We splice collimator lenses to fibre pigtails by hand under a microscope, and it's holding up our packaging lines. I'd like a benchtop station that lines the two up, glues them and lets the operator watch. Our own automation team will build and look after them, 30 a year. Aim for about €9,000 in parts each, without the controller cabinet.

Both parts are round, in 2.8 mm sleeves; the lens one is 24 mm long. The lens side has to search 8 mm either way sideways and in height, back off 8 mm for loading, and tilt 4 degrees either way. Steps should be no coarser than 3 microns and 0.005 degrees. Gripper and lens weigh up to 0.2 kg. The fibre side only gets reset when we change type, by up to 5 mm along and across. Glue comes in our 3 cc syringes, 0.1 kg with fittings, on 4 bar air. The operator needs to see the joint from above and from behind, with the C-mount cameras and zoom lenses we already stock: 0.6 kg a pair, 50 mm across at the front, 39 mm barrel, focusing at 128 or 217 mm depending on the front lens. Going from the top view to the needle over the joint should take under 2 seconds.

It gets 700 mm of bench width, 650 mm depth and 700 mm height, cables included, and two people must be able to lift it, so 35 kg at most. Keep M6 holes at 25 mm on the deck for our fixtures. The cabinet supplies 24, 12 and 5 V, with 200 V if you need it, about 250 W in all. People load parts with no guard in the way, so a trapped finger must never see more than 140 N. If the power drops, nothing may sink onto the parts.

---

**What the joint asks for**

A round lens needs no roll, so five motorised axes do: three slides and two tilts. Light is lost if the tip wanders while it tilts, so both tilt axes must pass through the tip. The moving tilt assembly weighs about 18 N (estimate) and hangs some 130 mm from the middle of the lowest slide: 18 × 0.13 = 2.3 N m on its guides. The gantry carries about 5 kg.

**Where everything stands**

| Choice | Taken | Alternative, and why it loses |
|---|---|---|
| Fibre side | Pedestal set by two micrometers | A second motorised stack adds five drives for a setting made once per type; the €9,000 rules it out |
| Tilt pivot | At the lens tip | A hinge at the yaw stage's base, 143 mm away, moves the tip 143 × sin 4° = 10 mm, more than the 8 mm search |
| Needle and cameras | Side by side on one gantry carriage | Under a fixed lens there are 128 mm; the syringe is 88 mm long and must lift 45 mm, 133 mm in all |
| Base | Hollow casting, about 15 kg | Solid at the same 500 × 350 × 52 mm it weighs 24 kg, and the station about 36 kg |

The base has a 16 mm deck and a 15 mm floor with 21 mm between them. That section is (52³ − 21³)/31³ = 4.4 times as stiff as one 31 mm plate of the same metal, and cables run through it.

The pitch stage leans 34° and sits below the optical axis. At mid-travel its top corner is 164 mm over the deck and the joint 183 mm, so needle and top lens have free air.

When the fibre is reset, the joint moves, and stack and needle must follow. Across, a fixed stack would keep only 10 - 5 = 5 mm of search on one side, so the stack plate and the foot of the slide adapter have slots for 5 mm each way. The plate measures 122 × 154 mm, which keeps its four screws in reach beside the slides. Along, a joint at the stack's middle position would ask for 5 + 8 = 13 mm of its 10. The pedestal therefore stands 4 mm further left, and stack X works from -4 - 5 = -9 to -4 + 5 + 8 = 9 mm.

**One slide, used three times**

Stack X, Y and lift share one 60 × 60 × 30 mm design: crossed rollers, a 6 × 1 ball screw and a 28 mm five-phase stepper. At 500 steps a turn, one step is 2 µm. Three rails bear on shoulders, and set screws preload the fourth. One design in 90 pieces a year, without encoders, serves the price.

The lift has no brake. A long spring (0.8 mm wire, 36 coils, about 0.47 N/mm) gives 14 to 24 N over the travel. At most 6 N stay unbalanced: 6 × 1/(2π) × 0.9 = 0.9 mN m on the screw. Motor detent and drag are estimated at 2.6 mN m.

**Tilting about a point in the air**

Each goniometer has curved roller guides, a stainless worm and a bronze sector. The worm binds if its centre distance closes by 0.08 mm, so worm bore and rail seats are each held to 0.015 mm, and rails and sector hang from one face of the table. One tooth flank always bears: on pitch by the arm's weight, on yaw by a spring.

**Force on each axis**

| Axis | Needs | Has |
|---|---|---|
| Stack slides | 6 N on the lift, plus drag | 100 N rated; the bearing pair takes 640 N |
| Yaw, 282:1 | 0.73 N m from its spring (5.7 N × 128 mm) | 4 N m rated |
| Pitch, 263:1 | under 0.5 N m (0.6 kg × 9.81 × 80 mm) | 5 N m rated |
| Gantry X | 118 N ((5 + 49) kg × 2 m/s² + 10 N drag) | 500 N rated, limited to 141 N in the driver |
| Gantry Z | about 4 N of tool | 100 N rated |

Gantry X has a 100 W servo on an 8 × 2 screw: 3000 rpm gives 100 mm/s. Rotor, screw and coupling (about 0.000005 kg m², estimate) resist like 0.000005 × (2π/0.002)² = 49 kg on the carriage. With no guard, its torque is limited to 0.05 N m: 2π × 0.05 × 0.9/0.002 = 141 N, less the drag.

The slides' steppers are held back too. At full current a stack slide would push with 2π × 0.05 × 0.9/0.001 = 283 N and gantry Z, with 0.07 N m, with 396 N. Their drivers are set to 45% and 30%: 2π × 0.0225 × 0.9/0.001 = 127 N and 2π × 0.021 × 0.9/0.001 = 119 N.

At its lowest, the needle tip stands 1.6 mm over the optical axis, 0.2 mm clear of the sleeve. A steel pin stops the carriage 0.1 mm further down.

**Thirty a year: what is cast, sawn and milled**

| Pieces | Material | Process and what it asks |
|---|---|---|
| Base | aluminium A356 | sand-cast round one core, so the hollow is a plain cross with rounded windows; then milled |
| Posts, beam, X body, cable tray | 6063-T6 | sawn profiles, drilled, the X body also milled at its ends and rail seat; end threads go into the posts' cores |
| Stages, goniometers, gantry plates, arm | 6061-T6 | milled, anodised; pockets have 3 mm corners |
| Camera dovetails, gibs | 6061-T6, brass | milled and anodised; sawn and milled |
| Worms, sectors | stainless 303, phosphor bronze | turned; hobbed |
| Racks, pinions | 11SMnPb30 | milled; turned and hobbed; both blackened |
| Flags, lock plates | stainless 304 | laser-cut, some bent |
| V block; thumb screws, feet | stainless 303 | milled; turned |
| Springs | spring steel | coiled |

Casting pays only for the base. Elsewhere 30 to 150 pieces a year don't carry a mould.

Bought: motors, ball screws, guides, bearings, couplings, micrometers, lenses, cameras, connectors and screws.

**Leads that move**

Five 4 mm lines (Z motor, Z sensor, air, two cameras) roll in a loop on a tray behind the beam. They start at a rack where each kind of lead has a socket with its own coding or number of pins. An insulating hood covers the 200 V inlet and the earth lug. The lift and pitch leads pass through the deck to two sockets at the rear of the base.

**Building and servicing it**

1. Fit feet, grommet and socket panel to the base, then the posts.
2. Build each stage's drive on the bench, then stack the stages; add the pedestal.
3. Add beam, socket rack, X module, Z slide and cameras.
4. Home the axes, stack X to the right before the lift.

Open bays give access to the small couplings, and a plugged hole to the large one. One nylon thumb screw releases the syringe.

For a type with its fibre set across, loosen the four M6 screws of the stack plate and the four M4 screws of the slide adapter, and slide both along by the same amount. The cameras follow on their own slides.

**Check against the brief**

| Target | Verdict |
|---|---|
| 700 × 650 × 700 mm | Met: 627 × 569 × 624 mm, with the side lead straight and the cameras at their furthest; 73 mm are left for the cabinet's plug |
| 35 kg | To be weighed; estimate 27 kg |
| 2.8 mm sleeves | Met: V grooves on both sides |
| 8 mm search and back-off | Met at every setting of the fibre: ±10 mm across and in height, with the stack set along; -9 to 9 mm are used of the ±10 mm along X |
| 4° tilt | Met: ±5° and ±8° |
| 3 µm, 0.005° | 2 µm and 0.72°/263 = 0.0027° a step; repeatability to be tested |
| Fibre side 5 mm | Met: ±6.5 mm both ways. The needle follows by gantry X along, and by 5 mm each way in its adapter's slots across |
| 0.2 kg and 0.1 kg loads | Met on drive force; sag to be tested |
| 3 cc syringe on 4 bar air | Met: an 11.7 mm bore for the 11.5 mm barrel, and a 4 mm air line |
| Two views, stocked optics | Met once set: 128 mm above, 217 mm behind; the rear arm is raised 22 mm in its slots for that, and the top camera moved 5 mm sideways into line with it |
| Needle over joint in 2 s | To be tested; 80 mm at 100 mm/s is 0.8 s plus ramps |
| 140 N on a finger | Gantry X to be tested at its limit. So are the stack slides (at most 127 + 6 = 133 N, on the lift) and gantry Z (119 + 4 = 123 N) at their set currents. When gantry X strikes, its moving parts add ½ × 54 × 0.1² = 0.27 J to the thrust, so the speed that stays under 140 N must be worked out before release. Missed on the tilts close to the tip (pitch, with about half lost in the worm: 0.24 × 263 × 0.5/0.05 = 631 N), until their motor currents are cut |
| No sinking without power | To be tested: detent and drag must hold 0.9 mN m on the lift, 4 × 1/(2π) × 0.9 = 0.6 mN m on gantry Z and, should the worm not lock, 0.5/263 = 0.0019 N m on pitch |
| Cabinet's supplies, about 250 W | Met: 144 W steppers at 24 V, 100 W servo at 200 V, 6 W cameras at 12 V, sensors at 5 V |
| M6 at 25 mm | Met: 19 × 13 holes |
| €9,000 | Not costed, so open until parts and machining are quoted; the shared slide, open-loop steppers, sawn frame and hand-set pedestal serve it |

Weak spots that stay open:

- The yaw spring reaches about 720 MPa (8 × 5.7 × 5.5/(π × 0.5³) × 1.13). Its fatigue margin is thin, so it is a wear part, and how often to change it must be worked out.
- The lift spring reaches about 880 MPa (8 × 24 × 6.2/(π × 0.8³) × 1.19). If it breaks, 18 × 1/(2π) × 0.9 = 2.6 mN m turn the screw, all that detent and drag are put at. Before release it needs a proven life at that stress, or the lift a brake.
- With the pedestal set far right, the pitch motor can reach a lock screw in the lower left corner of the stack's travel. The controller must therefore stop stack X 1 mm left of the joint, wherever the fibre is set. Of the 11.6 mm between motor and screw, 11.6 - 1 - 1.9 = 8.7 mm then remain with yaw fully turned.
- The needle's pin protects the lens only up to the lift's middle position; above it the controller must. Neither of these two controller limits is in the model yet.
- Neither camera sees the glue being dosed, as both move aside with the carriage. If the operator must watch that too, it takes a camera that stands still; the buyer has still to be asked.
- The station places and doses, but has no curing lamp and no meter for the coupled light. Both must stand with the cabinet, as the bench width is used up; a light guide and the fibre reach them from the joint. Who provides them has still to be agreed.

To be done next. None is in the model that follows, and all hold up its release and bar hands from a running station:

1. Find the currents of both tilts by force gauge, under 140 N as near to the tip as a finger fits. At 10 mm from it that is 140 × 0.01 = 1.4 N m, and yaw needs 0.73 N m for its spring alone, so a current that does both may be hard to find.
2. Check every slide by force gauge at its set limit, and find the speed at which gantry X may strike. Then test that no axis loses steps.
3. Prove the lift spring's life at its stress, or give the lift a brake.

design.py (build123d, millimetres) builds the pieces and their assembly, and ends with product, the parts list, where each made piece names the folder of its shop programs. Its other words: bodies: what moves as one, the first standing still; joins: how the copies of a body hold; joints: a tree, each at 0 in the pose drawn; stops: copies that meet at the end of a range; couples: gears, screws, belts and cables; followers: pushed along until they touch; springs: their two ends; cables: drawn only; order: each copy with the way it comes from, and how far; show: about six seconds of the product at work; yearly: how many are made in a year; spec: the ratings, loads, sizes and flows of such a product; drives: what moves each axis; tools: tool points with their payload; tolerances: datums, sizes and fits that matter, by piece. Part 1 of 4:

FILE: design.py
"""Automatic coupling station for coaxial collimators: a five-axis stack, a hand-set pedestal, and a gantry with a glue needle and two cameras."""

import math
from collections import namedtuple
from contextlib import contextmanager
from types import SimpleNamespace as Sizes

from build123d import *


# Heights count from the deck, the top of the base. A pair of numbers is a span, from and to.

# ---- Screws, metric coarse
PITCH = {2: 0.4, 2.5: 0.45, 3: 0.5, 4: 0.7, 5: 0.8, 6: 1, 8: 1.25}
CLEARANCE = {2: 2.4, 2.5: 2.9, 3: 3.4, 4: 4.5, 5: 5.5, 6: 6.6}
HEAD = {2: 3.8, 2.5: 4.5, 3: 5.5, 4: 7, 5: 8.5, 6: 10}  # ISO 4762
RECESS = {2: 4.3, 2.5: 5, 3: 6, 4: 8, 5: 9.5, 6: 11}
KEY = {2: 1.5, 2.5: 2, 3: 2.5, 4: 3, 5: 4, 6: 5}
BUTTON = {2.5: (4.7, 1.4), 3: (5.7, 1.65), 4: (7.6, 2.2)}  # ISO 7380
SUNK_HEAD = 2.24  # ISO 10642, in diameters
SUNK = {2: 2.2, 2.5: 2.7, 3: 3.2, 4: 4.5, 5: 5.5, 6: 6.5}  # depth of a recess that just hides the head
DOWEL = Sizes(press=0.02, slip=0.02, spare=0.8)  # ISO 2338: tight in one piece, a slip fit in the other
INSERT = Sizes(thread=3, outside=5, long=6)  # steel, for the threads that are worked for every part
EDGE_BREAK = 0.3  # on cut edges that a hand meets

# ---- Base
BASE = Sizes(length=500, width=350, corner=10, edge=1.5, top=16, gap=21, bottom=15, windows=(400, 280), grid=25, columns=19, rows=13, blind=12)
WINDOW_FILLET, WINDOW_RIM = 3, 1  # the core leaves round corners and a chamfered rim
FOOT = Sizes(pairs=((180, 150), (-200, 90)), d=14, pad=5, neck=12, high=9, stud=8, stud_length=14, relief=2.5, rubber=3)
BASE_HIGH = BASE.top + BASE.gap + BASE.bottom
DECK = FOOT.rubber + FOOT.high + BASE_HIGH
HOLLOW = -BASE.top - BASE.gap / 2  # the middle of the windows
LEAD_HOLE = Sizes(x=112.5, y=-37.5, d=24, grommet=20, grip=0.3, flange=28, lip=1.2)
PANEL = Sizes(x=85, length=60, high=46, thick=6, corner=3, sockets=(-10, 10), screws=(48, 36))

# ---- Work point: the tip of the held part, on both tilt axes
WORK = Vector(-45, -62.5, 183)
PART_D = 2.8  # collimator sleeve
PIGTAIL_LENGTH, COLLIMATOR_LENGTH, GLUE_GAP = 158, 24, 0.3
ACROSS = 5  # the fibre's setting to either side, which stack and syringe follow in slots
JOINT_LEFT = 4  # the joint lies this far left of the tip's place at mid-travel, so that stack x can back off at every setting

# ---- Gantry frame: 20 series profile, slot 6
PROFILE = Sizes(cell=20, cells=4, slot=6.2, lip=1.8, wide=11, neck=3.5, floor=5.8, deep=6.1, core=4.2, corner=1.5)
GANTRY = Sizes(y=75, posts=(-200, 225), post=234, beam=445, seat=6.5)
POST_FOOT = Sizes(x=(-35, 10), y=(-40, 80), thick=10, corner=3, bolts=((-25, -25), (-25, 50), (0, 50)))
BEAM_TOP = POST_FOOT.thick + GANTRY.post + PROFILE.cell
CORES = [PROFILE.cell * (k - (PROFILE.cells - 1) / 2) for k in range(PROFILE.cells)]
SOCKET_RACK = Sizes(x=132, length=136, reach=60, thick=6, high=18, first=-55, pitch=24, rows=(16, 44), screws=(-43, 53), wall=3, inlet=22, earth=51)
HOOD = Sizes(x=34, long=64, wide=30, high=24, room=(46, 25), roof=5, radius=4.5, screws=55, gland=12, gland_pitch=1.5)  # shuts in the 200 V terminals
TRAY = Sizes(x=(-195, 62), reach=40, high=20, wall=3, top=19, screws=(-150, 10), clip=37)  # angle 40 x 20 x 3 for the cable loop
CLIP = Sizes(y=135, long=36, wide=8, high=6, foot=2, room=(22, 4), screws=30)
SOCKET = Sizes(thread=12, flange=16, flange_high=3, inside=11, barrel=11, outside=5)  # M12 round socket

# ---- Bought drive parts, inside
SMALL_BEARING = Sizes(bore=4, d=9, seat=8.99, wide=4, ring=5.6, flange=10.3, rim=1)  # F684ZZ, seat N7
LARGE_BEARING = Sizes(bore=6, d=13, seat=12.99, wide=5, ring=8.2, flange=15, rim=1.1)  # F686ZZ, seat N7
# The fixed end of each ball screw: an angular-contact pair, ground to its preload. A nut clamps its inner rings, and a threaded ring its outer ones.
STAGE_SUPPORT = Sizes(bore=4, d=12, wide=8, ring=6.4, shoulder=1.5, way=9.5, thread=14, pitch=0.5, long=3.5)  # AC4-12 DF, 640 N of thrust, seat H7
X_SUPPORT = Sizes(bore=6, d=17, wide=12, ring=9.5, shoulder=2, way=12.5, thread=20, pitch=1, long=5)  # 706A DF, 1040 N of thrust, seat H7
SMALL_LOCK = Sizes(thread=4, pitch=0.5, d=7, long=3)
LARGE_LOCK = Sizes(thread=6, pitch=0.75, d=11, long=5)
LOCK_OVERRUN = 2  # pitches of thread under the inner ring, so that a lock nut bears on the ring and not on the thread's end
SMALL_COUPLING = Sizes(d=13, long=12.5, bores=(3, 5), off=2.5)
LARGE_COUPLING = Sizes(d=19, long=27, bores=(5, 8), off=11.5)
SMALL_SCREW = Sizes(d=6, lead=1, nut=12, nut_long=14, nose=10, nose_long=6, nose_pitch=1)
LARGE_SCREW = Sizes(d=8, lead=2, nut=16, nut_long=20, nose=12, nose_long=8, nose_pitch=1)
NUT_FLATS = Sizes(long=3, deep=1)  # for a spanner
# The steppers are ordered with short shafts, and are held by long screws in place of their tie bolts.
MOTOR_28 = Sizes(side=28, long=34, corner=1, waist=2.5, caps=(7, 8), holes=23, bolt=2.5, bolt_long=35, grip=3.6, pilot=22, shaft=5, out=8.5, rotor=15, knob=12, outlet=3)  # NEMA 11
MOTOR_42 = Sizes(side=42, long=50, corner=2, waist=2, caps=(8, 8), holes=31, bolt=3, bolt_long=50, grip=4.5, pilot=22, shaft=5, out=8.5, rotor=25, knob=12, outlet=0)  # NEMA 17
SERVO = Sizes(side=40, long=78, flange=5, circle=46, bolt=4, pilot=30, shaft=8, out=25, rotor=17, seams=(14, 40, 57))
PILOT_HIGH, LEAD_IN = 1.5, 0.4
DRIVE_BAY = 20  # from the side of a linear stage, or from a worm's bearing wall, to the face of its motor
MOTOR_PLATE = 5
# In every roller guide three rails bear on shoulders, and set screws press the fourth until the rollers are preloaded. They are drawn with running play
ROLLER_RAIL = Sizes(long=60, wide=5.5, high=6, gap=0.5, roller=1.4, holes=(-22.5, 22.5), y=15.75, seat=2, shoulder=2.5, preload_gap=0.2)  # crossed-roller guide, size 2
RAIL_12 = Sizes(wide=12, high=8, block=27, block_long=45, block_high=13, under=3, holes=20, pitch=25, seat=4.5, shoulder=1)  # MGN12H
LEAD = Sizes(thread=8, pitch=1, thread_long=4.5, gland=11, gland_long=8, boot=9.5, boot_end=28, d=7.5, plug_from=117, plug=13.5, long=161)
LIFT_LEAD = Sizes(d=5, bore=5.2)  # and the way for it through its gland
WIRE_WAY = 3.5
WIRE_BUSH = Sizes(d=3.6, bore=2.3, inside=2, out=0.5)

# ---- Sensor board, one for each stage
BOARD = Sizes(long=38, wide=13, thick=1.6, corner=2.5, holes=((-16, 3.3), (-5.6, 0.9)), hole=2.2, lane=-3, limits=14.5, socket=(7.3, 2), sensor_high=1.5, air=1)
SHEET = 0.8  # flags and covers
# A limit trips when the edge of its flag comes over the sensor: at 10.5 mm on a linear stage, 5.8 deg on yaw and 8.4 deg on pitch.
FLAG_WIDE = 8
TILT_FLAG = Sizes(wide=2, head=5, past=4)

# ---- Linear stage, 60 x 60 x 30
STAGE = Sizes(side=60, high=30, travel=10, holes=50, flange=9, ledge=18, ceiling=24.5, skirt=17, axis=15, trough=8, trough_floor=7, wall=21, wall_top=24,
              neck=14, neck_from=32, neck_top=22, bay=9, radius=3, pocket=20, pocket_floor=5, preload=(-15, 15), flag_screw=20.5)
STAGE_STOP = Sizes(d=3, y=27, sunk=4, overrun=0.7)  # two pins that meet past the limit on the motor's side; the screw's collar stops the other end
# The lift's spring bears its 18 N with 14 to 24 N, so that at most 0.9 mN m turn the screw against 2.6 mN m of detent and drag
LIFT_SPRING = Sizes(d=7, wire=0.8, coils=36, free=87, long=47, y=19.4, z=13, play=0.4, fence=(-20, 10), fence_thick=1.5, post=3.5, relief=3.2)
SPRING_FINGER = Sizes(thick=2.5, wide=6.8, waist=1.5, bar=5, screws=(6, 12.5), spigot=5, spigot_long=4)
OUTLET = Sizes(long=12, y=-22, z=11, top=16.5, cross=3.5)
NUT_BLOCK = Sizes(x=(2, 10), wide=15, bottom=8, corner=1.5, screws=10)
STAGE_SCREW = Sizes(start=-26, collar=8, collar_long=3)
STAGE_COVER = Sizes(long=42, z=(0.5, 16), screws=35, screw_z=2.5, notch=3)

# ---- Goniometers
PRESSURE, BACKLASH = 20, 0.03
WORM = Sizes(long=10, shank=5, room=0.4, tail=3)
SECTOR = Sizes(wide=5, screws=(-5, 5), thread=3)
ARC = Sizes(split=9, gap=0.3, top=4, floor=2, roller=4.3, rail=5, bay=8, wall=5, wall_over=5.7, end=4, boss_z=16.5, boss=6, board_z=6.6,
            rail_thread=4.5, mount_thread=5, pin=2.5)
YAW = Sizes(side=60, axis=11, pivot=143, foot=0, swing=5, module=0.9, teeth=282, lead_angle=5.82, neck=14, sector=14, rail_y=19.25, rail_long=54, face=52, motor=MOTOR_28,
            mount=(39, 20), bolt=3, bolt_long=12, table=(44, 18), ridge=(-30, 27), preload=32, preload_z=14.5, end_wide=27, end_screws=20, end_pins=(10, 2.6), knob=True)
PITCH_STAGE = Sizes(side=50, axis=6, pivot=102, foot=7, swing=8, module=0.7, teeth=263, lead_angle=5.77, neck=12, sector=17, rail_y=12.25, rail_long=34, face=57, motor=MOTOR_42,
                    mount=(22, 43), bolt=2.5, bolt_long=10, table=(42, 42), ridge=(-25, 20), preload=18, preload_z=12.5, end_wide=50, end_screws=18, end_pins=(43, 7.5), knob=False)
for g in (YAW, PITCH_STAGE):
    g.floor, g.ceiling, g.high = g.axis - ARC.floor, g.axis + 10, g.axis + 10 + ARC.top
    g.lead = math.pi * g.module / math.cos(math.radians(g.lead_angle))
    g.pitch_r = g.lead * g.teeth / math.tau
    g.worm_d = 2 * (g.pivot - g.axis - g.pitch_r)
    g.trough = round(g.worm_d / 2 + g.module + WORM.room, 1)
    g.roller_r = g.pivot - g.floor - ARC.roller
    g.rail_screws = (g.foot - g.rail_long / 2 + 5, g.foot + g.rail_long / 2 - 5)
    g.far = -g.side / 2 - ARC.end
    g.shoulder, g.skirt = (g.rail_y + side * (ROLLER_RAIL.gap / 2 + ARC.rail) for side in (-1, 1))
    g.cheek = g.skirt + 0.5
YAW_SPRING = Sizes(d=6, wire=0.5, coils=40, free=87, x=(-27.5, 11), y=-10.6, z=14.8, play=0.3, seat=2.5, fence=(-15.5, 15.5), fence_top=16, lug=5.4, lug_bottom=12.6, roof=18.8)
# Hard stops, just past the limits, where the flag still covers its sensor: a lug under the table meets the end plate on yaw and the base's neck on pitch.
# The spring's lug and the moving rails stop the other ends
YAW.stop = Sizes(way=-1, angle=6.1, long=4, y=(8, 13), bottom=13)
PITCH_STAGE.stop = Sizes(way=1, angle=9, long=10, y=(4.5, 6.5), bottom=7.5)
YAW_SPARE = Sizes(holes=39, deep=3)  # threads beside the end plate
YAW_OUTLET = Sizes(long=12, y=33, z=6, half=6)
ARC_COVER = Sizes(long=50, deep=9, z=(0.3, 18), wall=1.4, room=40, screws=45, screw_z=3.5, notch=(5.5, 9.5), notch_deep=5.5, vents=(7, 11, 15), vent_z=14, vent=1.5)
TILT_KNOB = Sizes(d=15, long=7, dish=7)
WIPER = 2

# ---- Stack
STACK_X = 174
STACK_PLATE = Sizes(x=(-34, 88), y=(-77, 77), thick=12, corner=3, bolts=[(x - STACK_X, y - WORK.Y) for x in (150, 225) for y in (-125, 0)])
BRACKET = Sizes(back=-46, wall=12, high=80, rib=20, rib_x=13.5, rib_z=63.5, radius=4, hole=(-14.5, 28.5), stage_z=50)
INCLINE = 34
WEDGE = Sizes(below=27, clips=((-13, 26), (-13, -2), (-34, -8)), seat=10)
ARM = Sizes(foot=26, foot_thick=7, neck=(-14, 17), nose=-15.5, wide=50)
HOLDER = Sizes(x=(1.5, 61.5), wide=25, thick=6.5, screw_x=41, screws=15, pin=3, pins=14, pin_sunk=6.5)
CLAMP = Sizes(x=14.5, long=20, y=(-12.5, 17.5), thick=6, rib=11, high=11, screws=16)
PAD = Sizes(long=12, wide=6, thick=2, pressed=1.6)

# ---- Pedestal
PEDESTAL_X = -87.5 - JOINT_LEFT
PEDESTAL_BASE = Sizes(long=60, wide=120, thick=16, corner=3, bolts=[(x, y) for x in (-100 - PEDESTAL_X, -75 - PEDESTAL_X) for y in (-100 - WORK.Y, -25 - WORK.Y)])
MANUAL = Sizes(side=60, high=16, travel=6.5, holes=50, flange=4.5, ridge_top=10.5, ceiling=11, skirt=6, axis=8, channel=3.5,
               lug=(20, 30), lug_wide=6, boss=(37, 47), boss_wide=22, boss_top=15.5, abutment=-8)
RETURN_SPRING = Sizes(d=6, wire=0.6, coils=16, free=42, z=7.6)
MICROMETER = Sizes(stem=9.5, spindle=6.35, sleeve=10.5, sleeve_end=72, thimble=13.5, thimble_from=61, end=89, pitch=0.5)
LOCK_PLATE = Sizes(long=28, z=(0.3, 15.7), thick=1, screws=20, screw_z=2.4, slot_z=12, slot=3.2)
LOCK_SCREW = Sizes(d=7, head=6, long=7, edge=0.3, slack=0.2)  # its head is knurled
LOCK_MOUTH = 4  # a countersink in the table takes the screw's plain neck, so that its head bears on the plate
FLANGE = Sizes(thick=12, corner=2, screws=36)
COLUMN = Sizes(long=28, wide=60, high=88, screws=((9, 18), (-9, -20)))
FIXTURE = Sizes(step=13, wide=48, top=32, ridge=(-24, -16), ridge_top=37.5, heel=(13, 24), thumb=-12.5, insert=2.5, land=-8.5, land_long=10, holes=((7, 21), (7, 31)))
V_BLOCK = Sizes(x=(-14, 16), y=(-8, 12), thick=3, screws=((-10.5, 7), (11, 7)))
STRAP = Sizes(long=16, y=(-15, 18.5), thick=6, heel=2.5, fork=4, relief=3.2, play=0.2, swing=105)  # it lies open past centre
HINGE = Sizes(long=8, y=(10, 21.5), corner=1.5, screw=17.5, pin=3, pin_y=13, play=0.05)  # pin
THUMB_SCREW = Sizes(long=13, thread=11, edge=0.4, steps=((5, 3), (6, 10), (7, 19)))  # its grip is knurled

# ---- Gantry X module
X_BODY = Sizes(x=(-189, 105), foot=25, foot_top=21, groove=(5, 16), groove_deep=2, half=19, flute=(37, 41), flute_deep=1, top=51, lip=15, lip_high=3,
               inside=16, floor=6, axis=30.5, bolts=(-160, -60, 90), bolt_y=10, seat=3, recess=9, end_screw=(19.5, 16.5), end_thread=10.5, pin=3, pin_z=8.5, pin_sunk=6,
               rail=(-187, 93), rail_end=10, plugs=(-184, 100), plug_z=33.5)
X_END = Sizes(thick=10, corner=2)
X_HOUSING = Sizes(half=26, z=(4, 58), corner=4, block=12, tube=45, plate=10, bore=34, play=0.04, spigot=3, way=24, grip=6.8, bolts=(20, 43), plug=(21, -6.5))
X_CARRIAGE = Sizes(x=15, long=90, half=13.5, top=52, channel=7, channel_floor=46.5, blocks=(-23, 23), travel=(-150, 17.5))
X_STRIP = Sizes(half=6.5, thick=3, lap=7, screws=6.6)
X_TABLE = Sizes(nose=134, nose_half=19.5, nose_thick=6, ramp=16, tip=2.5, groove=0.8, pad=80, pad_half=25, thick=7, seat=3.3, screws_x=(-15, 25), screws_y=40, flag=46)
X_SENSOR_Z, X_OVERRUN = 28, 0.5  # the limits trip this far past the range, and 3 mm or more before a buffer; the carriage stops in 2.1 mm
BUFFER = Sizes(d=6, z=42.5, ring=(9, 20), ring_thick=4)
SLOT_SENSOR = Sizes(foot=(26, 8, 4), holes=19, body=13, plug=15, out=16, blade=17, slot=4, prong=4, prong_long=8, spine=4, clear=3)
SLOT_FLAG = Sizes(wide=7, reach=10, blade=10, screw=10 + SHEET / 2, leg=13, holes=(0,))
CARRIAGE_PLATE = Sizes(x=(-5, 52), y=(35, 174), wing=(-72, 100), thick=8, pad=5, corner=4, pad_over=4.5)
CARRIAGE_TOP = BEAM_TOP + X_CARRIAGE.top + X_TABLE.thick
ADAPTER = Sizes(half=14, wall=8, reach=84, high=55, rib=8, radius=3, screws=((-9, 48), (9, 48), (-9, 72), (9, 72)))

# ---- Gantry Z slide; x from its middle, y from its back
SLIDE_X = -56
Z_BASE = Sizes(half=15, thick=8, z=(246, 464), end=7, holes=(270, 300, 342, 376), hole_x=10.5, end_screws=16, axis=-30,
               rail=(256, 456), rail_end=12.5, rib=1.2, sensor=425)
Z_CARRIAGE = Sizes(z=(373, 413), block=396.5, front=-42, seat=4.3, plate_screws=(380.5, 396.5), nut=402, nut_screw=404, flag=397, travel=(-45, 25))
Z_FLAG = Sizes(**vars(SLOT_FLAG) | {"wide": 32, "holes": (-5, 5)})  # it shades the sensor from +8 mm up to the buffer, so the signal tells on which side home lies
Z_STOP = Sizes(d=5, x=-10.5, sunk=7, overrun=0.1, buffer=(-10, -16))  # a pin stops the needle short of the work, and a buffer keeps the block on its rail
TOOL_PLATE = Sizes(thick=8, z=(260, 406), corner=1)
SYRINGE = Sizes(d=11.5, top=318, flange=(30, 13, 4), cone=258, tip=229.6, needle=0.7, hub=(3, 5))  # 3 cc barrel
SYRINGE_HOLDER = Sizes(half=8, front=-73, z=(268, 299), back=5, ear=310, ear_half=13, screws=(305,), screw_x=9.5, guide_screws=(279, 289),
                       clamp=273, boss=8, boss_long=4, spare=((-56, 272), (-69.5, 279.5), (-56, 287), (-69.5, 294.5)))
BARREL_SCREW = Sizes(long=10, head=6, head_long=3)  # nylon, turned by hand
NEEDLE_GUIDE = Sizes(half=7.5, thick=5, z=(267, 299), slot=(276, 292), leg=5, knee=254, toe=(238, 242), toe_end=-59, window=4, hole=1, mouth=3.6)
FUNNEL = 60  # it leads the needle in, and seats its hub

# ---- Camera adjusters: dovetail stages 40 x 40 x 31
DOVETAIL = Sizes(side=40, base=21, high=31, holes=32, seat=5, root=13, deep=5.5, angle=60, play=0.04, floor=0.3, gib=2, gib_screws=(-8, 8),
                 travel=12, stop_y=-11.2, stop_slot=2.5, stop_deep=2, stop_seat=3.5, lock_seat=3.2)
MODULE = 0.5
RACK = Sizes(wide=5, bottom=11, top=17.5, slot=6, screws=(-12, 12), seat=4.5)
PINION = Sizes(teeth=17, wide=6, neck=10, neck_y=(-35, -10), shank=7, end=19.5, groove=(9.9, 13.1), groove_d=5.4, spigot=6, spigot_long=9, play=0.04)
PINION_Z = RACK.bottom + MODULE - MODULE * PINION.teeth / 2
KNOB = Sizes(d=22, long=12, edge=1)
CAMERA_X, FRONT_STAGE_Y, REAR_STAGE_Y, CAMERA_SHIFT = 23.5, 42.5, 144.5, -5
TOP_PLATE = Sizes(y=(-38, 20), thick=8, rows=(-16, 16))
REAR_PLATE = Sizes(y=(-5, 54), thick=8, rows=(0, 16))
SLOTTED_PLATE = Sizes(thick=6, z=(-44, 24), slot=(-26, 6), screws=24)
DROP_ARM = Sizes(thick=10, z=(-154, 20), slot=(-38, 16), screws=24)
ARM_FOOT = Sizes(y=(-18, 42), thick=10, collar=13, clip=36)
COLLAR = Sizes(side=60, corner=10, thick=11, play=0.1)
LENS = Sizes(front=50, front_long=88, barrel=39, long=172, neck=30, neck_long=2, thread=25.4, pitch=25.4 / 32, thread_long=4, pupil=10)  # C-mount
CAMERA = Sizes(side=47, long=53, corner=3, edge=1)
CAMERA_PLUG = Sizes(x=-10, z=30, d=9, long=6)

# ---- Features that the pieces are built from
UP, DOWN, RIGHT, LEFT, BACK, FRONT = (Vector(v) for v in ((0, 0, 1), (0, 0, -1), (1, 0, 0), (-1, 0, 0), (0, 1, 0), (0, -1, 0)))
CUT = Mode.SUBTRACT
STANDING = (Align.CENTER, Align.CENTER, Align.MIN)
Bore = namedtuple("Bore", "kind at way d depth through pitch")
BORES = []  # every hole that has been drawn, for the drilling programs


def span(width, middle=0):
    return middle - width / 2, middle + width / 2


def corners(long, wide, z):
    return [(x, y, z) for x in span(long) for y in span(wide)]


def facing(at, way):
    return Plane(Vector(at), z_dir=way).location


def block(x, y, z, mode=Mode.ADD):
    with Locations((sum(x) / 2, sum(y) / 2, sum(z) / 2)):
        Box(abs(x[1] - x[0]), abs(y[1] - y[0]), abs(z[1] - z[0]), mode=mode)


def slab(x, y, z, corner=0, radius=0, mode=Mode.ADD):
    """A plate with chamfered or rounded upright corners."""
    with BuildSketch(Plane.XY.offset(z[0])) as outline:
        with Locations((sum(x) / 2, sum(y) / 2)):
            Rectangle(x[1] - x[0], y[1] - y[0])
        if corner:
            chamfer(outline.vertices(), corner)
        if radius:
            fillet(outline.vertices(), radius)
    extrude(outline.sketch, z[1] - z[0], mode=mode)


def prism(axis, points, reach, mode=Mode.ADD):
    """An outline extruded along an axis. Its points are (y, z) along X, (x, z) along Y, (x, y) along Z."""
    plane, way = {"X": (Plane.YZ.offset(reach[0]), RIGHT), "Y": (Plane.XZ.offset(-reach[0]), BACK), "Z": (Plane.XY.offset(reach[0]), UP)}[axis]
    with BuildSketch(plane) as outline:
        Polygon(*points, align=None)
    extrude(outline.sketch, reach[1] - reach[0], dir=way, mode=mode)


def turned(profile, axis=Axis.Z, mode=Mode.ADD):
    """A body of revolution from (diameter, place along the axis)."""
    plane = Plane.XZ if axis == Axis.Z else Plane.YX if axis == Axis.X else Plane.XY
    with BuildSketch(plane) as half:
        Polygon(*[(d / 2, at) for d, at in profile], align=None)
    revolve(half.sketch, axis, mode=mode)


def rods(points, way, d, long, mode=Mode.ADD):
    with Locations(*[facing(p, way) for p in points]):
        Cylinder(d / 2, long, align=STANDING, mode=mode)


def slots(points, way, along, long, wide, deep):
    for p in points:
        with BuildSketch(Plane(Vector(p), x_dir=along, z_dir=way)) as outline:
            SlotCenterToCenter(long, wide)
        extrude(outline.sketch, deep, mode=CUT)


def take_out(bores):
    """Cuts a pattern of like holes. A blind thread is drilled 1.6 pitches deeper than it is tapped."""
    kind, _, way, d, depth, through, pitch = bores[0]
    with Locations(*[facing(bore.at, way) for bore in bores]):
        if kind in ("sink", "funnel"):
            Cone(d / 2, d / 2 - depth * (tan(FUNNEL / 2) if kind == "funnel" else 1), depth, align=STANDING, mode=CUT)
        else:
            Cylinder(d / 2, depth, align=STANDING, mode=CUT)
        if kind == "tap" and not through:
            Cylinder((d - pitch) / 2, depth + 1.6 * pitch, align=STANDING, mode=CUT)


def hole(kind, points, way, d, depth, through=False, pitch=0):
    bores = [Bore(kind, Vector(p), way, d, depth, through, pitch) for p in points]
    BORES.extend(bores)
    take_out(bores)


def drill(points, way, d, depth, through=True):
    hole("drill", points, way, d, depth, through)


def spotface(points, way, d, depth):
    hole("flat", points, way, d, depth)


def countersink(points, way, d, mouth):
    hole("sink", points, way, mouth, (mouth - d) / 2)


def ream(points, way, d, depth, through=True, lead_in=0.3):
    hole("ream", points, way, d, depth, through)
    if lead_in:
        countersink(points, way, d, d + 2 * lead_in)


def pin_seat(points, way, d, sunk):
    ream(points, way, d - DOWEL.press, sunk + DOWEL.spare, through=False, lead_in=0.2)


def pin_hole(points, way, d, proud):
    ream(points, way, d + DOWEL.slip, proud + DOWEL.spare, through=False)


def tap(points, way, m, depth, through=False, pitch=None):
    hole("tap", points, way, m, depth, through, pitch or PITCH[m])


def counterbore(points, way, m, depth, seat=None):
    drill(points, way, CLEARANCE[m], depth)
    spotface(points, way, RECESS[m], seat or SUNK[m])


def sunk_hole(points, way, m, depth):
    drill(points, way, CLEARANCE[m], depth)
    countersink(points, way, CLEARANCE[m], SUNK_HEAD * m + 0.2)


def pilot_seat(at, way, d, depth):
    spotface([at], way, d, depth)
    countersink([at], way, d, d + 2 * LEAD_IN)


def support_seat(s, x, z):
    """Shoulder, seat and thread for a pair of bearings that goes in from +x; the shoulder begins at x."""
    mouth = [(x + s.shoulder + s.wide + s.long, 0, z)]
    drill(mouth, LEFT, s.way, s.shoulder + s.wide + s.long)
    hole("bore", mouth, LEFT, s.d, s.wide + s.long)
    tap(mouth, LEFT, s.thread, s.long + s.pitch, pitch=s.pitch)


def coil_spring(s, long):
    with BuildPart() as spring:
        with BuildSketch():
            Circle(s.d / 2)
            Circle(s.d / 2 - s.wire, mode=CUT)
        extrude(amount=long)
    return spring.part


def motor_seat(motor, x, z):
    """Pilot, coupling way and four threads, for a motor whose face lies at x and whose shaft points to -x."""
    pilot_seat((x, 0, z), LEFT, motor.pilot + 0.1, PILOT_HIGH + 0.5)
    drill([(x, 0, z)], LEFT, SMALL_COUPLING.d + 1.5, MOTOR_PLATE + STAGE.radius)
    tap([(x, y, z + dz) for y, dz, _ in corners(motor.holes, motor.holes, 0)], LEFT, motor.bolt, MOTOR_PLATE + 1)


def ribbed_angle(plane, reach, high, wall, wide, rib, rib_reach, rib_high, radius):
    """An angle with its heel at the plane's origin, and a rib in its middle."""
    for inside, width in (([(wall, wall)], wide), ([(rib_reach, wall), (wall, rib_high)], rib)):
        with BuildSketch(plane) as side:
            Polygon((0, 0), (reach, 0), (reach, wall), *inside, (wall, high), (0, high), align=None)
            fillet([side.vertices().sort_by_distance((u, v, 0))[0] for u, v in inside], radius)
        extrude(side.sketch, width / 2, both=True)


def mirrored(half):
    """A closed outline from its half on the positive side."""
    return half + [(-u, v) for u, v in reversed(half) if u]


def sin(angle):
    return math.sin(math.radians(angle))


def cos(angle):
    return math.cos(math.radians(angle))


def tan(angle):
    return math.tan(math.radians(angle))


# ======== Base and gantry frame
GRID = [(BASE.grid * (i - BASE.columns // 2), BASE.grid * (j - BASE.rows // 2)) for j in range(BASE.rows) for i in range(BASE.columns)]
FEET = [(x, side * y, -BASE_HIGH) for x, y in FOOT.pairs for side in (-1, 1)]
PANEL_SCREWS = corners(*PANEL.screws, PANEL.thick)


def windows(beyond, mode):
    """The two ways that cross inside the base, with a chamfer round each mouth."""
    for ways, wide, long in zip(((FRONT, BACK), (LEFT, RIGHT)), BASE.windows, (BASE.width, BASE.length)):
        for out in ways:
            side = Plane(out * long / 2 + UP * HOLLOW, x_dir=UP.cross(out), z_dir=-out)
            with BuildSketch(side) as window:
                RectangleRounded(wide, BASE.gap, WINDOW_FILLET)
            extrude(window.sketch, long / 2, mode=mode)
            with BuildSketch(side) as mouth:
                RectangleRounded(wide + 2 * WINDOW_RIM, BASE.gap + 2 * WINDOW_RIM, WINDOW_FILLET + WINDOW_RIM)
            extrude(mouth.sketch, WINDOW_RIM, taper=45, mode=mode)
            if beyond:
                extrude(mouth.sketch, -beyond, mode=mode)


def make_base():
    over_posts = [(x, y) for x, y in GRID if abs(x) >= BASE.windows[0] / 2 and abs(y) >= BASE.windows[1] / 2]
    with BuildPart() as base:
        with BuildSketch():
            RectangleRounded(BASE.length, BASE.width, BASE.corner)
        extrude(amount=-BASE_HIGH)
        chamfer(base.edges().filter_by(Plane.XY), BASE.edge)
        windows(0, CUT)
        tap([(x, y, 0) for x, y in GRID if (x, y) not in over_posts], DOWN, 6, BASE.top, through=True)
        tap([(x, y, 0) for x, y in over_posts], DOWN, 6, BASE.blind)
        countersink([(x, y, 0) for x, y in GRID], DOWN, 6, 6 + 2 * EDGE_BREAK)
        drill([(LEAD_HOLE.x, LEAD_HOLE.y, 0)], DOWN, LEAD_HOLE.d, BASE.top)
        tap(FEET, UP, FOOT.stud, BASE.bottom, through=True)
        tap([(PANEL.x + x, BASE.width / 2, HOLLOW + z) for x, z, _ in PANEL_SCREWS], FRONT, 4, 9)
    return base.part


def make_foot():
    with BuildPart() as foot:
        top = FOOT.high + FOOT.stud_length
        turned([(0, 0), (FOOT.d, 0), (FOOT.d, FOOT.pad), (FOOT.neck, FOOT.pad + 1), (FOOT.neck, FOOT.high), (FOOT.stud - 2, FOOT.high),
                (FOOT.stud - 2, FOOT.high + FOOT.relief), (FOOT.stud, FOOT.high + FOOT.relief), (FOOT.stud, top - 0.8), (FOOT.stud - 1.6, top), (0, top)])
    return foot.part


def make_socket_panel():
    with BuildPart() as panel:
        slab(span(PANEL.length), span(PANEL.high), (0, PANEL.thick), radius=PANEL.corner)
        tap([(x, 0, PANEL.thick) for x in PANEL.sockets], DOWN, SOCKET.thread, PANEL.thick, through=True, pitch=1)
        drill(PANEL_SCREWS, DOWN, CLEARANCE[4], PANEL.thick)
    return panel.part


def profile_outline():
    """The section of the 20 x 80 profile, long in y, with square corners."""
    p, half = PROFILE, PROFILE.cell / 2
    side = [(p.slot / 2, 0), (p.slot / 2, p.lip), (p.wide / 2, p.lip), (p.wide / 2, p.neck), (p.floor / 2, p.deep)]
    slot = [(-u, v) for u, v in side] + side[::-1]
    end = CORES[-1] + half
    way = [point for y in CORES for point in [(half - v, y + u) for u, v in slot]] + [(half, end)] + [(-u, end - v) for u, v in slot] + [(-half, end)]
    return way + [(-x, -y) for x, y in way]


def profile_bar(long):
    with BuildSketch() as section:
        Polygon(*profile_outline(), align=None)
        fillet([v for v in section.vertices() if abs(v.X) > PROFILE.cell / 2 - 0.1 and abs(v.Y) > CORES[-1] + PROFILE.cell / 2 - 0.1], PROFILE.corner)
        with Locations(*[(0, y) for y in CORES]):
            Circle(PROFILE.core / 2, mode=CUT)
    extrude(section.sketch, long)


def make_post():
    with BuildPart() as post:
        profile_bar(GANTRY.post)
        tap([(0, y, 0) for y in CORES], UP, 5, 13)
        tap([(0, y, GANTRY.post) for y in CORES], DOWN, 5, 13)
    return post.part


def make_beam():
    with BuildPart() as beam:
        profile_bar(GANTRY.beam)
        mouths = [(-PROFILE.cell / 2, y, z) for y in CORES for z in (PROFILE.cell / 2, GANTRY.beam - PROFILE.cell / 2)]
        counterbore(mouths, RIGHT, 5, PROFILE.cell, GANTRY.seat)
        countersink(mouths, RIGHT, RECESS[5], RECESS[5] + 2 * EDGE_BREAK)
        for z, way in ((0, UP), (GANTRY.beam, DOWN)):
            countersink([(0, y, z) for y in CORES], way, PROFILE.core, PROFILE.core + 2 * EDGE_BREAK)
    return beam.part


def make_post_foot():
    with BuildPart() as foot:
        slab(POST_FOOT.x, POST_FOOT.y, (0, POST_FOOT.thick), corner=POST_FOOT.corner)
        counterbore([(x, y, POST_FOOT.thick) for x, y in POST_FOOT.bolts], DOWN, 6, POST_FOOT.thick)
        counterbore([(0, y, 0) for y in CORES], UP, 5, POST_FOOT.thick)
    return foot.part


RACK_LEADS = {"z motor": ("Socket", 0, 0), "z sensor": ("Sensor socket", 1, 0), "top camera": ("Camera socket", 2, 0), "x limits": ("Sensor socket", 3, 0),
              "encoder": ("Encoder socket", 4, 0), "air": ("Air bulkhead", 0, 1), "rear camera": ("Camera socket", 1, 1)}
RACK_SOCKETS = {lead: (piece, SOCKET_RACK.first + column * SOCKET_RACK.pitch, SOCKET_RACK.rows[row]) for lead, (piece, column, row) in RACK_LEADS.items()}
RACK_SOCKETS["servo"] = ("Power socket", SOCKET_RACK.inlet, SOCKET_RACK.rows[1])
HOOD_SCREWS = [(x, SOCKET_RACK.rows[1], 0) for x in span(HOOD.screws, HOOD.x)]


def make_socket_rack():
    r = SOCKET_RACK
    with BuildPart() as rack:
        block(span(r.length), (0, r.reach), (0, r.thick))
        block(span(r.length), (0, r.wall), (0, r.high))
        tap([(x, y, r.thick) for _, x, y in RACK_SOCKETS.values()], DOWN, SOCKET.thread, r.thick, through=True, pitch=1)
        drill([(x, 0, PROFILE.cell / 2) for x in r.screws], BACK, CLEARANCE[4], r.wall)
        drill(HOOD_SCREWS, UP, CLEARANCE[3], r.thick)
        tap([(r.earth, r.rows[1], r.thick)], DOWN, 4, r.thick, through=True)
    return rack.part


def make_terminal_hood():
    h = HOOD
    with BuildPart() as hood:
        slab(span(h.long), span(h.wide), (0, h.high), radius=h.radius)
        slab(*map(span, h.room), (0, h.high - h.roof), radius=h.radius, mode=CUT)
        tap([(x, 0, 0) for x in span(h.screws)], UP, 3, 9.5)
        tap([(SOCKET_RACK.inlet - h.x, 0, h.high)], DOWN, h.gland, h.roof, through=True, pitch=h.gland_pitch)
    return hood.part


TRAY_SECTION = [(0, TRAY.top), (0, TRAY.top - TRAY.high), (TRAY.wall, TRAY.top - TRAY.high), (TRAY.wall, TRAY.top - TRAY.wall), (TRAY.reach, TRAY.top - TRAY.wall), (TRAY.reach, TRAY.top)]
BEAM_BACK = PROFILE.cells * PROFILE.cell / 2
TRAY_CLIP = Vector(TRAY.clip, CLIP.y - GANTRY.y - BEAM_BACK, TRAY.top)


def make_cable_tray():
    with BuildPart() as tray:
        prism("X", TRAY_SECTION, TRAY.x)
        drill([(x, 0, PROFILE.cell / 2) for x in TRAY.screws], BACK, CLEARANCE[4], TRAY.wall)
        tap([TRAY_CLIP + BACK * y for y in span(CLIP.screws)], DOWN, 3, TRAY.wall, through=True)
    return tray.part


# ======== Linear stage: x along its travel, with the motor at +x and the sensors at -y
STAGE_END = STAGE.side / 2
STAGE_FACE = STAGE_END + DRIVE_BAY
RAIL_IN, RAIL_OUT = span(ROLLER_RAIL.gap + 2 * ROLLER_RAIL.wide, ROLLER_RAIL.y)
RAIL_WAY = (-RAIL_OUT - ROLLER_RAIL.preload_gap, RAIL_OUT)
FIXED_RAIL_Y, MOVING_RAIL_Y = (ROLLER_RAIL.y + side * (ROLLER_RAIL.gap + ROLLER_RAIL.wide) / 2 for side in (-1, 1))
STAGE_BOARD = Vector(0, -STAGE_END + 1 + BOARD.wide / 2, STAGE.pocket_floor)
STAGE_FLAG_Z = STAGE.pocket_floor + BOARD.thick + BOARD.sensor_high + BOARD.air
NUT_SCREWS = [(sum(NUT_BLOCK.x) / 2, y) for y in span(NUT_BLOCK.screws)]
BASE_PIN, TABLE_PIN = (STAGE.travel + STAGE_STOP.overrun + STAGE_STOP.d, STAGE_STOP.y, STAGE.flange), (0, STAGE_STOP.y, STAGE.skirt)
LIFT_SEATS = [(x, LIFT_SPRING.y, LIFT_SPRING.z) for x in (-STAGE_END, LIFT_SPRING.long - STAGE_END)]
FINGER_SCREWS = [(-STAGE_END, y, (STAGE.ceiling + STAGE.high) / 2) for y in SPRING_FINGER.screws]


def rail_points(y, z):
    return [(x, side * y, z) for x in ROLLER_RAIL.holes for side in (-1, 1)]


def make_stage_base():
    s, p, ledge = STAGE, LIFT_SPRING, ROLLER_RAIL.y - ROLLER_RAIL.gap / 2
    wall = (s.wall, s.wall + STAGE_SUPPORT.shoulder + STAGE_SUPPORT.wide + STAGE_SUPPORT.long)
    post, fence, spring_top = LIFT_SEATS[1][0], p.y + p.d / 2 + p.play, p.z + p.d / 2
    with BuildPart() as base:
        with BuildSketch():
            Rectangle(s.side, s.side)
        extrude(amount=s.flange)
        block(span(s.side), span(2 * ledge), (0, s.ledge))
        block(span(s.side), span(2 * RAIL_IN), (0, s.ledge + ROLLER_RAIL.shoulder))
        block(wall, span(2 * RAIL_IN), (0, s.wall_top))
        block((STAGE_END, STAGE_FACE), span(2 * s.neck), (0, s.ledge))
        block((s.neck_from, STAGE_FACE), span(2 * s.neck), (0, s.neck_top))
        block((STAGE_FACE - MOTOR_PLATE, STAGE_FACE), span(2 * s.neck), (0, s.axis + s.neck))
        block((STAGE_END, STAGE_END + OUTLET.long), (-STAGE_END, -s.neck), (0, OUTLET.top))
        block(p.fence, (fence, fence + p.fence_thick), (0, spring_top))
        block((post, post + p.post), (ledge, fence + p.fence_thick), (0, spring_top))
        rods([(post - p.relief / 2, ledge, s.flange)], UP, p.relief, s.high, CUT)
        slab((-s.side, wall[0]), span(2 * s.trough), (s.trough_floor, s.high), radius=s.radius, mode=CUT)
        slab((wall[1], STAGE_FACE - MOTOR_PLATE), span(2 * s.bay), (s.trough_floor, s.high), radius=s.radius, mode=CUT)
        slab(span(2 * s.pocket), (-s.side, -ledge), (s.pocket_floor, s.flange), radius=s.radius, mode=CUT)
        counterbore(corners(s.holes, s.holes, s.flange), DOWN, 4, s.flange)
        tap(rail_points(FIXED_RAIL_Y, s.ledge), DOWN, 2, 5.5)
        tap([STAGE_BOARD + (x, y, 0) for x, y in BOARD.holes], DOWN, 2, s.pocket_floor, through=True)
        motor_seat(MOTOR_28, STAGE_FACE, s.axis)
        support_seat(STAGE_SUPPORT, s.wall, s.axis)
        pin_seat([BASE_PIN], DOWN, STAGE_STOP.d, STAGE_STOP.sunk)
        gland = (STAGE_END + OUTLET.long, OUTLET.y, OUTLET.z)
        tap([gland], LEFT, LEAD.thread, LEAD.thread_long + 1, pitch=LEAD.pitch)
        drill([gland], LEFT, WIRE_WAY, OUTLET.long)
        drill([(STAGE_END + OUTLET.cross, -STAGE_END, OUTLET.z)], BACK, WIRE_WAY - 0.7, STAGE_END + OUTLET.y, through=False)
        tap([(x, -STAGE_END, STAGE_COVER.screw_z) for x in span(STAGE_COVER.screws)], BACK, 2, 4.5)
    return base.part


def make_stage_table():
    s = STAGE
    with BuildPart() as table:
        with BuildSketch(Plane.XY.offset(s.skirt)):
            Rectangle(s.side, s.side)
        extrude(amount=s.high - s.skirt)
        block(span(s.side), RAIL_WAY, (s.skirt, s.ceiling), CUT)
        block(span(FLAG_WIDE + 2.2), (-STAGE_END, -STAGE_END + SHEET + 0.2), (s.skirt, s.ceiling), CUT)
        tap(corners(s.holes, s.holes, s.high), DOWN, 4, 9)
        tap(corners(*YAW.mount[::-1], s.high), DOWN, 3, s.high - s.ceiling, through=True)
        counterbore(rail_points(MOVING_RAIL_Y, s.high), DOWN, 3, s.high - s.ceiling)
        counterbore([(x, y, s.high) for x, y in NUT_SCREWS], DOWN, 2.5, s.high - s.ceiling)
        tap([(x, -STAGE_END, s.ceiling - ROLLER_RAIL.high / 2) for x in s.preload], BACK, 3, STAGE_END + RAIL_WAY[0], through=True)
        tap([(0, -STAGE_END + SHEET + 0.2, s.flag_screw)], BACK, 2.5, 5)
        tap(FINGER_SCREWS, RIGHT, 2.5, 6.5)
        pin_seat([TABLE_PIN], UP, STAGE_STOP.d, STAGE_STOP.sunk)
    return table.part


def make_lift_spring():
    return coil_spring(LIFT_SPRING, LIFT_SPRING.long)


def make_spring_finger():
    f, x = SPRING_FINGER, (-STAGE_END - SPRING_FINGER.thick, -STAGE_END)
    (inner, outer), (under, top) = span(f.wide, LIFT_SPRING.y), span(f.bar, FINGER_SCREWS[0][2])
    end, (tip, knee) = f.screws[0] - f.bar / 2 - 0.5, span(LIFT_SPRING.d, LIFT_SPRING.z)
    with BuildPart() as finger:
        prism("X", [(end, top), (end, under), (inner + f.waist, under), (inner + f.waist, knee + f.waist), (inner, knee), (inner, tip), (outer, tip), (outer, top)], x)
        rods(LIFT_SEATS[:1], RIGHT, f.spigot, f.spigot_long)
        drill(FINGER_SCREWS, LEFT, CLEARANCE[2.5], f.thick)
    return finger.part


def make_nut_block():
    with BuildPart() as nut_block:
        slab(NUT_BLOCK.x, span(NUT_BLOCK.wide), (NUT_BLOCK.bottom, STAGE.ceiling), corner=NUT_BLOCK.corner)
        tap([(NUT_BLOCK.x[0], 0, STAGE.axis)], RIGHT, SMALL_SCREW.nose, NUT_BLOCK.x[1] - NUT_BLOCK.x[0], through=True, pitch=SMALL_SCREW.nose_pitch)
        tap([(x, y, STAGE.ceiling) for x, y in NUT_SCREWS], DOWN, 2.5, 4)
    return nut_block.part


def bent_flag(f):
    """An angle of sheet. Its leg lies on z = 0 and runs along +y from the blade's outer face; the blade rises along +z."""
    with BuildPart() as flag:
        with BuildSketch(Plane.YZ) as section:
            Polygon((0, 0), (f.leg, 0), (f.leg, SHEET), (SHEET, SHEET), (SHEET, f.reach), (0, f.reach), align=None)
            for at, radius in ((SHEET, SHEET), (0, 2 * SHEET)):
                fillet(section.vertices().sort_by_distance((at, at, 0))[0], radius)
        extrude(amount=f.wide / 2, both=True)
        drill([(x, f.screw, 0) for x in f.holes], UP, CLEARANCE[2.5] - 0.2, SHEET)
    return flag.part


STAGE_FLAG = Sizes(wide=FLAG_WIDE, screw=STAGE.flag_screw - STAGE_FLAG_Z, leg=STAGE.flag_screw - STAGE_FLAG_Z + 3, reach=8, holes=(0,))


def make_stage_flag():
    return bent_flag(STAGE_FLAG)


def make_stage_cover():
    c = STAGE_COVER
    with BuildPart() as cover:
        with BuildSketch():
            with Locations((0, sum(c.z) / 2)):
                Rectangle(c.long, c.z[1] - c.z[0])
            with Locations(*[(x, sum(c.z) / 2 + 1) for x in span(c.long + 2)]):
                Circle(c.notch, mode=CUT)
        extrude(amount=SHEET)
        drill([(x, c.screw_z, 0) for x in span(c.screws)], UP, BOARD.hole, SHEET)
    return cover.part


def make_sensor_board():
    with BuildPart() as board:
        with BuildSketch():
            RectangleRounded(BOARD.long, BOARD.wide, BOARD.corner)
            with Locations(*BOARD.holes):
                Circle(BOARD.hole / 2, mode=CUT)
        extrude(amount=BOARD.thick)
    return board.part


# ======== Goniometers: x along the worm, with the motor at +x and the sensors at +y; the pivot lies over x = foot
ARC_FLAG_Y = BOARD.thick + BOARD.sensor_high + BOARD.air


def about_pivot(g, radius, y, mode):
    rods([(g.foot, y[0], g.pivot)], BACK, 2 * radius, y[1] - y[0], mode)


def arc_rail_points(g, side, z):
    return [(x, way * (g.rail_y + side * (ARC.rail + ROLLER_RAIL.gap) / 2), z) for x in g.rail_screws for way in (-1, 1)]


def end_pins(g):
    return [(-g.side / 2, y, g.end_pins[1]) for y in span(g.end_pins[0])]


def arc_base(g):
    half, wall, top, s = g.side / 2, g.face - DRIVE_BAY, g.axis + ARC.wall_over, YAW_SPRING
    mouth = ARC.split + ROLLER_RAIL.shoulder
    with BuildPart() as base:
        with BuildSketch():
            Rectangle(g.side, g.side)
        extrude(amount=g.high)
        about_pivot(g, g.pivot - ARC.split, span(g.side), CUT)
        block(span(g.side), span(2 * g.cheek), (g.floor, g.high), CUT)
        block(g.ridge, span(2 * g.shoulder), (0, g.floor + ROLLER_RAIL.shoulder))
        if g.knob:  # the spring's seat, and a fence beside it
            block((s.x[0] - s.seat, s.x[0]), (-g.shoulder, 0), (g.floor, s.z + s.d / 2))
            block(s.fence, (s.y + s.d / 2 + s.play, 0), (g.floor, s.fence_top))
        block((min(half, wall - ARC.wall), g.face), span(2 * g.neck), (0, top))
        block((g.face - MOTOR_PLATE, g.face), span(g.motor.side), span(g.motor.side, g.axis))
        slab((-g.side, wall - ARC.wall), span(2 * g.trough), (g.axis - g.trough, g.high), radius=STAGE.radius, mode=CUT)
        slab((wall, g.face - MOTOR_PLATE), span(2 * ARC.bay), (0, top), radius=STAGE.radius, mode=CUT)
        if g.knob:
            o = YAW_OUTLET
            block((half, half + o.long), (g.neck, o.y + o.half), (0, 2 * o.z))
            tap([(half + o.long, o.y, o.z)], LEFT, LEAD.thread, LEAD.thread_long + 1, pitch=LEAD.pitch)
            drill([(half + o.long, o.y, o.z)], LEFT, WIRE_WAY, o.long)
            drill([(half + OUTLET.cross, o.y + o.half, o.z)], FRONT, WIRE_WAY - 0.7, o.half, through=False)
            tap([(-half, y, g.floor / 2) for y in span(YAW_SPARE.holes)], RIGHT, 2, YAW_SPARE.deep)
        counterbore(corners(*g.mount, mouth), DOWN, g.bolt, mouth, mouth - g.bolt_long + ARC.mount_thread)
        counterbore(arc_rail_points(g, -1, 0), UP, 2, g.floor)
        pin_seat(end_pins(g), RIGHT, ARC.pin, ARC.end)
        motor_seat(g.motor, g.face, g.axis)
        ream([(wall, 0, g.axis)], LEFT, SMALL_BEARING.seat, ARC.wall + STAGE.radius)
        tap([(-half, y, g.floor / 2) for y in span(g.end_screws)], RIGHT, 2, 4.6)
        tap([(x, half, ARC.board_z - y) for x, y in BOARD.holes], FRONT, 2, 4.2)
        tap([(x, half, ARC_COVER.screw_z) for x in span(ARC_COVER.screws)], FRONT, 2, 3.6 if g.knob else 4.2)
    return base.part


def preload_points(g, y):
    return [(x, y, g.preload_z) for x in span(g.preload, g.foot)]


def stop_lug(g):
    s = g.stop
    face = g.foot + (s.way * (g.side / 2 - (g.pivot - s.bottom) * sin(s.angle)) - g.foot) / cos(s.angle)
    block((face, face - s.way * s.long), s.y, (s.bottom, g.ceiling))


def arc_table(g):
    edge, way, s = ARC.gap - g.side / 2, (-g.skirt - ROLLER_RAIL.preload_gap, g.skirt), YAW_SPRING
    with BuildPart() as table:
        with BuildSketch():
            Rectangle(g.side, g.side - 2 * ARC.gap)
        extrude(amount=g.high)
        about_pivot(g, g.pivot - ARC.split - ARC.gap, span(g.side), Mode.INTERSECT)
        block(span(g.side), way, (0, g.ceiling), CUT)
        stop_lug(g)
        if g.knob:
            block((s.x[1], s.x[1] + s.seat), span(s.lug, s.y), (s.lug_bottom, g.ceiling))
            block((s.fence[0], s.x[1]), span(s.lug, s.y), (s.roof, g.ceiling))
        tap(preload_points(g, edge), BACK, 3, way[0] - edge, through=True)
        block(span(ARC.boss), (g.side / 2 - 1, g.side / 2 + ARC_FLAG_Y), span(ARC.top, ARC.boss_z))
        counterbore(arc_rail_points(g, 1, g.high) + [(g.foot + x, 0, g.high) for x in SECTOR.screws], DOWN, 2, ARC.top)
        tap(corners(*g.table, g.high), DOWN, 3, ARC.top if g.knob else g.high - ARC.split, through=True)
        tap([(0, g.side / 2 + ARC_FLAG_Y, ARC.boss_z)], FRONT, 2, 4.5)
    return table.part


def arc_end_plate(g):
    with BuildPart() as plate:
        block((g.far, -g.side / 2), span(g.end_wide), (0, g.axis + 6))
        ream([(g.far, 0, g.axis)], RIGHT, SMALL_BEARING.seat, ARC.end)
        drill([(g.far, y, g.floor / 2) for y in span(g.end_screws)], RIGHT, CLEARANCE[2], ARC.end)
        ream([(g.far, y, z) for _, y, z in end_pins(g)], RIGHT, ARC.pin + DOWEL.slip, ARC.end, lead_in=0)
        countersink(end_pins(g), LEFT, ARC.pin, ARC.pin + 0.6)
    return plate.part


def tooth_gap(module, outward):
    """The gap between two straight-flanked teeth: (along the pitch line, height over it); outward is where the tips point."""
    half = math.pi * module / 4 + BACKLASH / 2
    return mirrored([(half + up * tan(PRESSURE), outward * up) for up in (-1.25 * module, 1.2 * module)])


def sector_blank(g):
    block(span(2 * g.sector, g.foot), span(SECTOR.wide), (g.axis, g.ceiling))
    about_pivot(g, g.pitch_r + g.module, span(2 * SECTOR.wide), Mode.INTERSECT)
    tap([(g.foot + x, 0, g.ceiling) for x in SECTOR.screws], DOWN, 2, SECTOR.thread)


def sector(g):
    count = int(g.sector / g.lead) + 1
    with BuildPart() as wheel:
        sector_blank(g)
        with BuildSketch(Plane.XZ) as gaps:
            for k in range(-count, count + 1):
                turn = k * 360 / g.teeth
                with Locations(Location((g.foot + g.pitch_r * sin(turn), g.pivot - g.pitch_r * cos(turn), 0), turn)):
                    Polygon(*tooth_gap(g.lead / math.pi, -1), align=None)
        extrude(gaps.sketch, SECTOR.wide, dir=(-sin(g.lead_angle), cos(g.lead_angle), 0), both=True, mode=CUT)
    return wheel.part

def worm_profile(g):
    """Diameters along the worm shaft, from the far end to the coupling."""
    b, wall, tip = SMALL_BEARING, g.face - DRIVE_BAY, g.worm_d + 2 * g.module
    nut = g.far - b.rim - SMALL_LOCK.long - 0.5
    start = [(WORM.tail, nut - TILT_KNOB.long + 1), (WORM.tail, nut)] if g.knob else []
    shoulders, thread = (g.far + b.wide - b.rim + 0.3, wall - b.wide + b.rim - 0.3), span(WORM.long, g.foot)
    lock_end, slope = wall + b.rim + SMALL_LOCK.long + 0.5, (tip - WORM.shank) / 2
    return start + [(b.bore, nut), (b.bore, shoulders[0]), (WORM.shank, shoulders[0]), (WORM.shank, thread[0] - slope), (tip, thread[0]), (tip, thread[1]),
                    (WORM.shank, thread[1] + slope), (WORM.shank, shoulders[1]), (b.bore, shoulders[1]), (b.bore, lock_end), (WORM.tail, lock_end), (WORM.tail, wall + DRIVE_BAY / 2)]


def worm(g):
    profile = worm_profile(g)
    with BuildLine() as path:
        Helix(g.lead, g.lead, g.worm_d / 2)
    with BuildSketch(Plane.XZ) as section:
        Polygon(*[(g.worm_d / 2 + up, along) for along, up in tooth_gap(g.lead / math.pi, 1)], align=None)
    groove = Solid.sweep(section.sketch.faces()[0], path.wire(), is_frenet=True)
    with BuildPart() as shaft:
        turned([(0, profile[0][1])] + profile + [(0, profile[-1][1])], Axis.X)
        for k in range(-5, 4):
            add(Plane((g.foot + (k + 0.5) * g.lead, 0, 0), x_dir=UP, z_dir=RIGHT).location * groove, mode=CUT)
    return shaft.part


def make_yaw_base():
    return arc_base(YAW)


def make_yaw_table():
    return arc_table(YAW)


def make_yaw_end_plate():
    return arc_end_plate(YAW)


def make_yaw_sector():
    return sector(YAW)


def make_yaw_worm():
    return worm(YAW)


def make_yaw_spring():
    return coil_spring(YAW_SPRING, YAW_SPRING.x[1] - YAW_SPRING.x[0])


def make_pitch_base():
    return arc_base(PITCH_STAGE)


def make_pitch_table():
    return arc_table(PITCH_STAGE)


def make_pitch_end_plate():
    return arc_end_plate(PITCH_STAGE)


def make_pitch_sector():
    return sector(PITCH_STAGE)


def make_pitch_worm():
    return worm(PITCH_STAGE)


def make_tilt_flag():
    with BuildPart() as flag:
        slab(span(TILT_FLAG.head), span(TILT_FLAG.head, ARC.boss_z), (0, SHEET), radius=1)
        slab(span(TILT_FLAG.wide), (ARC.board_z - BOARD.lane - TILT_FLAG.past, ARC.boss_z), (0, SHEET), radius=0.5)
        drill([(0, ARC.boss_z, 0)], UP, BOARD.hole, SHEET)
    return flag.part


def make_tilt_cover():
    c = ARC_COVER
    with BuildPart() as cover:
        block(span(c.long), (0, c.deep), c.z)
        block(span(c.room), (0, c.deep - c.wall), c.z, CUT)
        block((0, c.long / 2), (0, c.notch_deep), c.notch, CUT)
        drill([(x, 0, c.screw_z) for x in span(c.screws)], BACK, CLEARANCE[2], c.deep)
        drill([(side * x, c.deep, c.vent_z) for x in c.vents for side in (-1, 1)], FRONT, c.vent, c.wall)
    return cover.part


def make_tilt_knob():
    k = TILT_KNOB
    with BuildPart() as knob:
        turned([(0, 0), (k.d - 1, 0), (k.d, 0.5), (k.d, k.long - 0.5), (k.d - 1, k.long), (0, k.long)])
        ream([(0, 0, k.long)], DOWN, WORM.tail, k.long, lead_in=0)
        spotface([(0, 0, k.long)], DOWN, k.dish, 1)
        tap([(k.d / 2, 0, 3)], LEFT, 2, (k.d - WORM.tail) / 2 + 0.5, through=True)
    return knob.part


# ======== Stack: plate, bracket, wedge, arm and holder
STACK_TOP = STACK_PLATE.thick + 2 * STAGE.high
LIFT_AT = Vector(STACK_X + BRACKET.back, WORK.Y, STACK_TOP + BRACKET.stage_z)
WEDGE_AT = LIFT_AT + LEFT * (STAGE.high + YAW.high)
NORMAL, UPHILL = Vector(-cos(INCLINE), 0, sin(INCLINE)), Vector(sin(INCLINE), 0, cos(INCLINE))
PITCH_AT = WORK - NORMAL * PITCH_STAGE.pivot + UPHILL * PITCH_STAGE.foot
ARM_TOP = WORK.Z - HOLDER.thick
WEDGE_SCREWS = [(-WEDGE.seat, y, z) for y, z, _ in corners(*YAW.table, 0)]
V_DEPTH = PART_D / 2 / sin(45)
HOLDER_PINS = [(x, y, -HOLDER.thick) for x, y in zip(span(HOLDER.pins, HOLDER.screw_x), span(HOLDER.screws))]


def on_incline(up, out, y=0):
    return PITCH_AT + UPHILL * up + NORMAL * out + BACK * y


def side_view(point):
    return point.X, point.Z


def v_groove(x):
    prism("X", [(-V_DEPTH, 0), (0, -V_DEPTH), (V_DEPTH, 0)], x, CUT)


def make_stack_plate():
    p = STACK_PLATE
    with BuildPart() as plate:
        slab(p.x, p.y, (0, p.thick), corner=p.corner)
        mouths = [(x, y, p.thick) for x, y in p.bolts]
        slots(mouths, DOWN, BACK, 2 * ACROSS, CLEARANCE[6], p.thick)
        slots(mouths, DOWN, BACK, 2 * ACROSS, RECESS[6], SUNK[6])
        tap(corners(STAGE.holes, STAGE.holes, p.thick), DOWN, 4, p.thick, through=True)
    return plate.part


def make_lift_bracket():
    b = BRACKET
    with BuildPart() as bracket:
        ribbed_angle(Plane.XZ.shift_origin((b.back, 0, 0)), STAGE_END - b.back, b.high, b.wall, STAGE.side, b.rib, b.rib_x - b.back, b.rib_z, b.radius)
        counterbore(corners(STAGE.holes, STAGE.holes, b.wall), DOWN, 4, b.wall, b.wall / 2)
        tap([(b.back, y, b.stage_z + z) for y, z, _ in corners(STAGE.holes, STAGE.holes, 0)], RIGHT, 4, b.wall, through=True)
        drill([(b.hole[0], -b.rib / 2, b.hole[1])], BACK, 4, b.rib)
    return bracket.part


def make_wedge():
    half = YAW.side / 2
    seat = PITCH_AT - WEDGE_AT
    nose = seat - UPHILL * WEDGE.below
    crest, heel = seat + UPHILL * ((half - seat.Z) / UPHILL.Z), nose - NORMAL * ((nose.Z + half) / NORMAL.Z)
    with BuildPart() as wedge:
        with BuildSketch(Plane.XZ):
            Polygon((0, -half), (0, half), side_view(crest), side_view(nose), side_view(heel), align=None)
        extrude(amount=half, both=True)
        counterbore([(nose.X, y, z) for _, y, z in WEDGE_SCREWS], RIGHT, 3, -nose.X, -nose.X - WEDGE.seat)
        tap([on_incline(up, 0, y) - WEDGE_AT for up, y, _ in corners(*PITCH_STAGE.mount, 0)], -NORMAL, PITCH_STAGE.bolt, ARC.mount_thread + 1)
        tap([(x, -half, z) for x, z in WEDGE.clips], BACK, 2, 3)
    return wedge.part


def make_arm():
    low, high = PITCH_STAGE.high, PITCH_STAGE.high + ARM.foot_thick
    under, over = on_incline(ARM.neck[0], high), on_incline(ARM.neck[1], high)
    outline = [on_incline(-ARM.foot, low), on_incline(ARM.foot, low), on_incline(ARM.foot, high), over, over + NORMAL * ((ARM_TOP - over.Z) / NORMAL.Z),
               Vector(ARM.nose, 0, ARM_TOP), under + NORMAL * ((ARM.nose - under.X) / NORMAL.X), under, on_incline(-ARM.foot, high)]
    with BuildPart() as arm:
        with BuildSketch(Plane.XZ):
            Polygon(*[side_view(p - WORK) for p in outline], align=None)
        extrude(amount=ARM.wide / 2, both=True)
        counterbore([on_incline(up, high, y) - WORK for up, y, _ in corners(*PITCH_STAGE.table, 0)], -NORMAL, 3, ARM.foot_thick)
        tap([(HOLDER.screw_x, y, -HOLDER.thick) for y in span(HOLDER.screws)], DOWN, 3, 6.5)
        pin_seat(HOLDER_PINS, DOWN, HOLDER.pin, HOLDER.pin_sunk)
    return arm.part


def make_holder_plate():
    h = HOLDER
    with BuildPart() as plate:
        block(h.x, span(h.wide), (-h.thick, 0))
        v_groove(h.x)
        counterbore([(h.screw_x, y, 0) for y in span(h.screws)], DOWN, 3, h.thick)
        tap([(CLAMP.x, y, 0) for y in span(CLAMP.screws)], DOWN, INSERT.outside, h.thick, through=True)
        pin_hole(HOLDER_PINS, UP, h.pin, 3.5)
    return plate.part
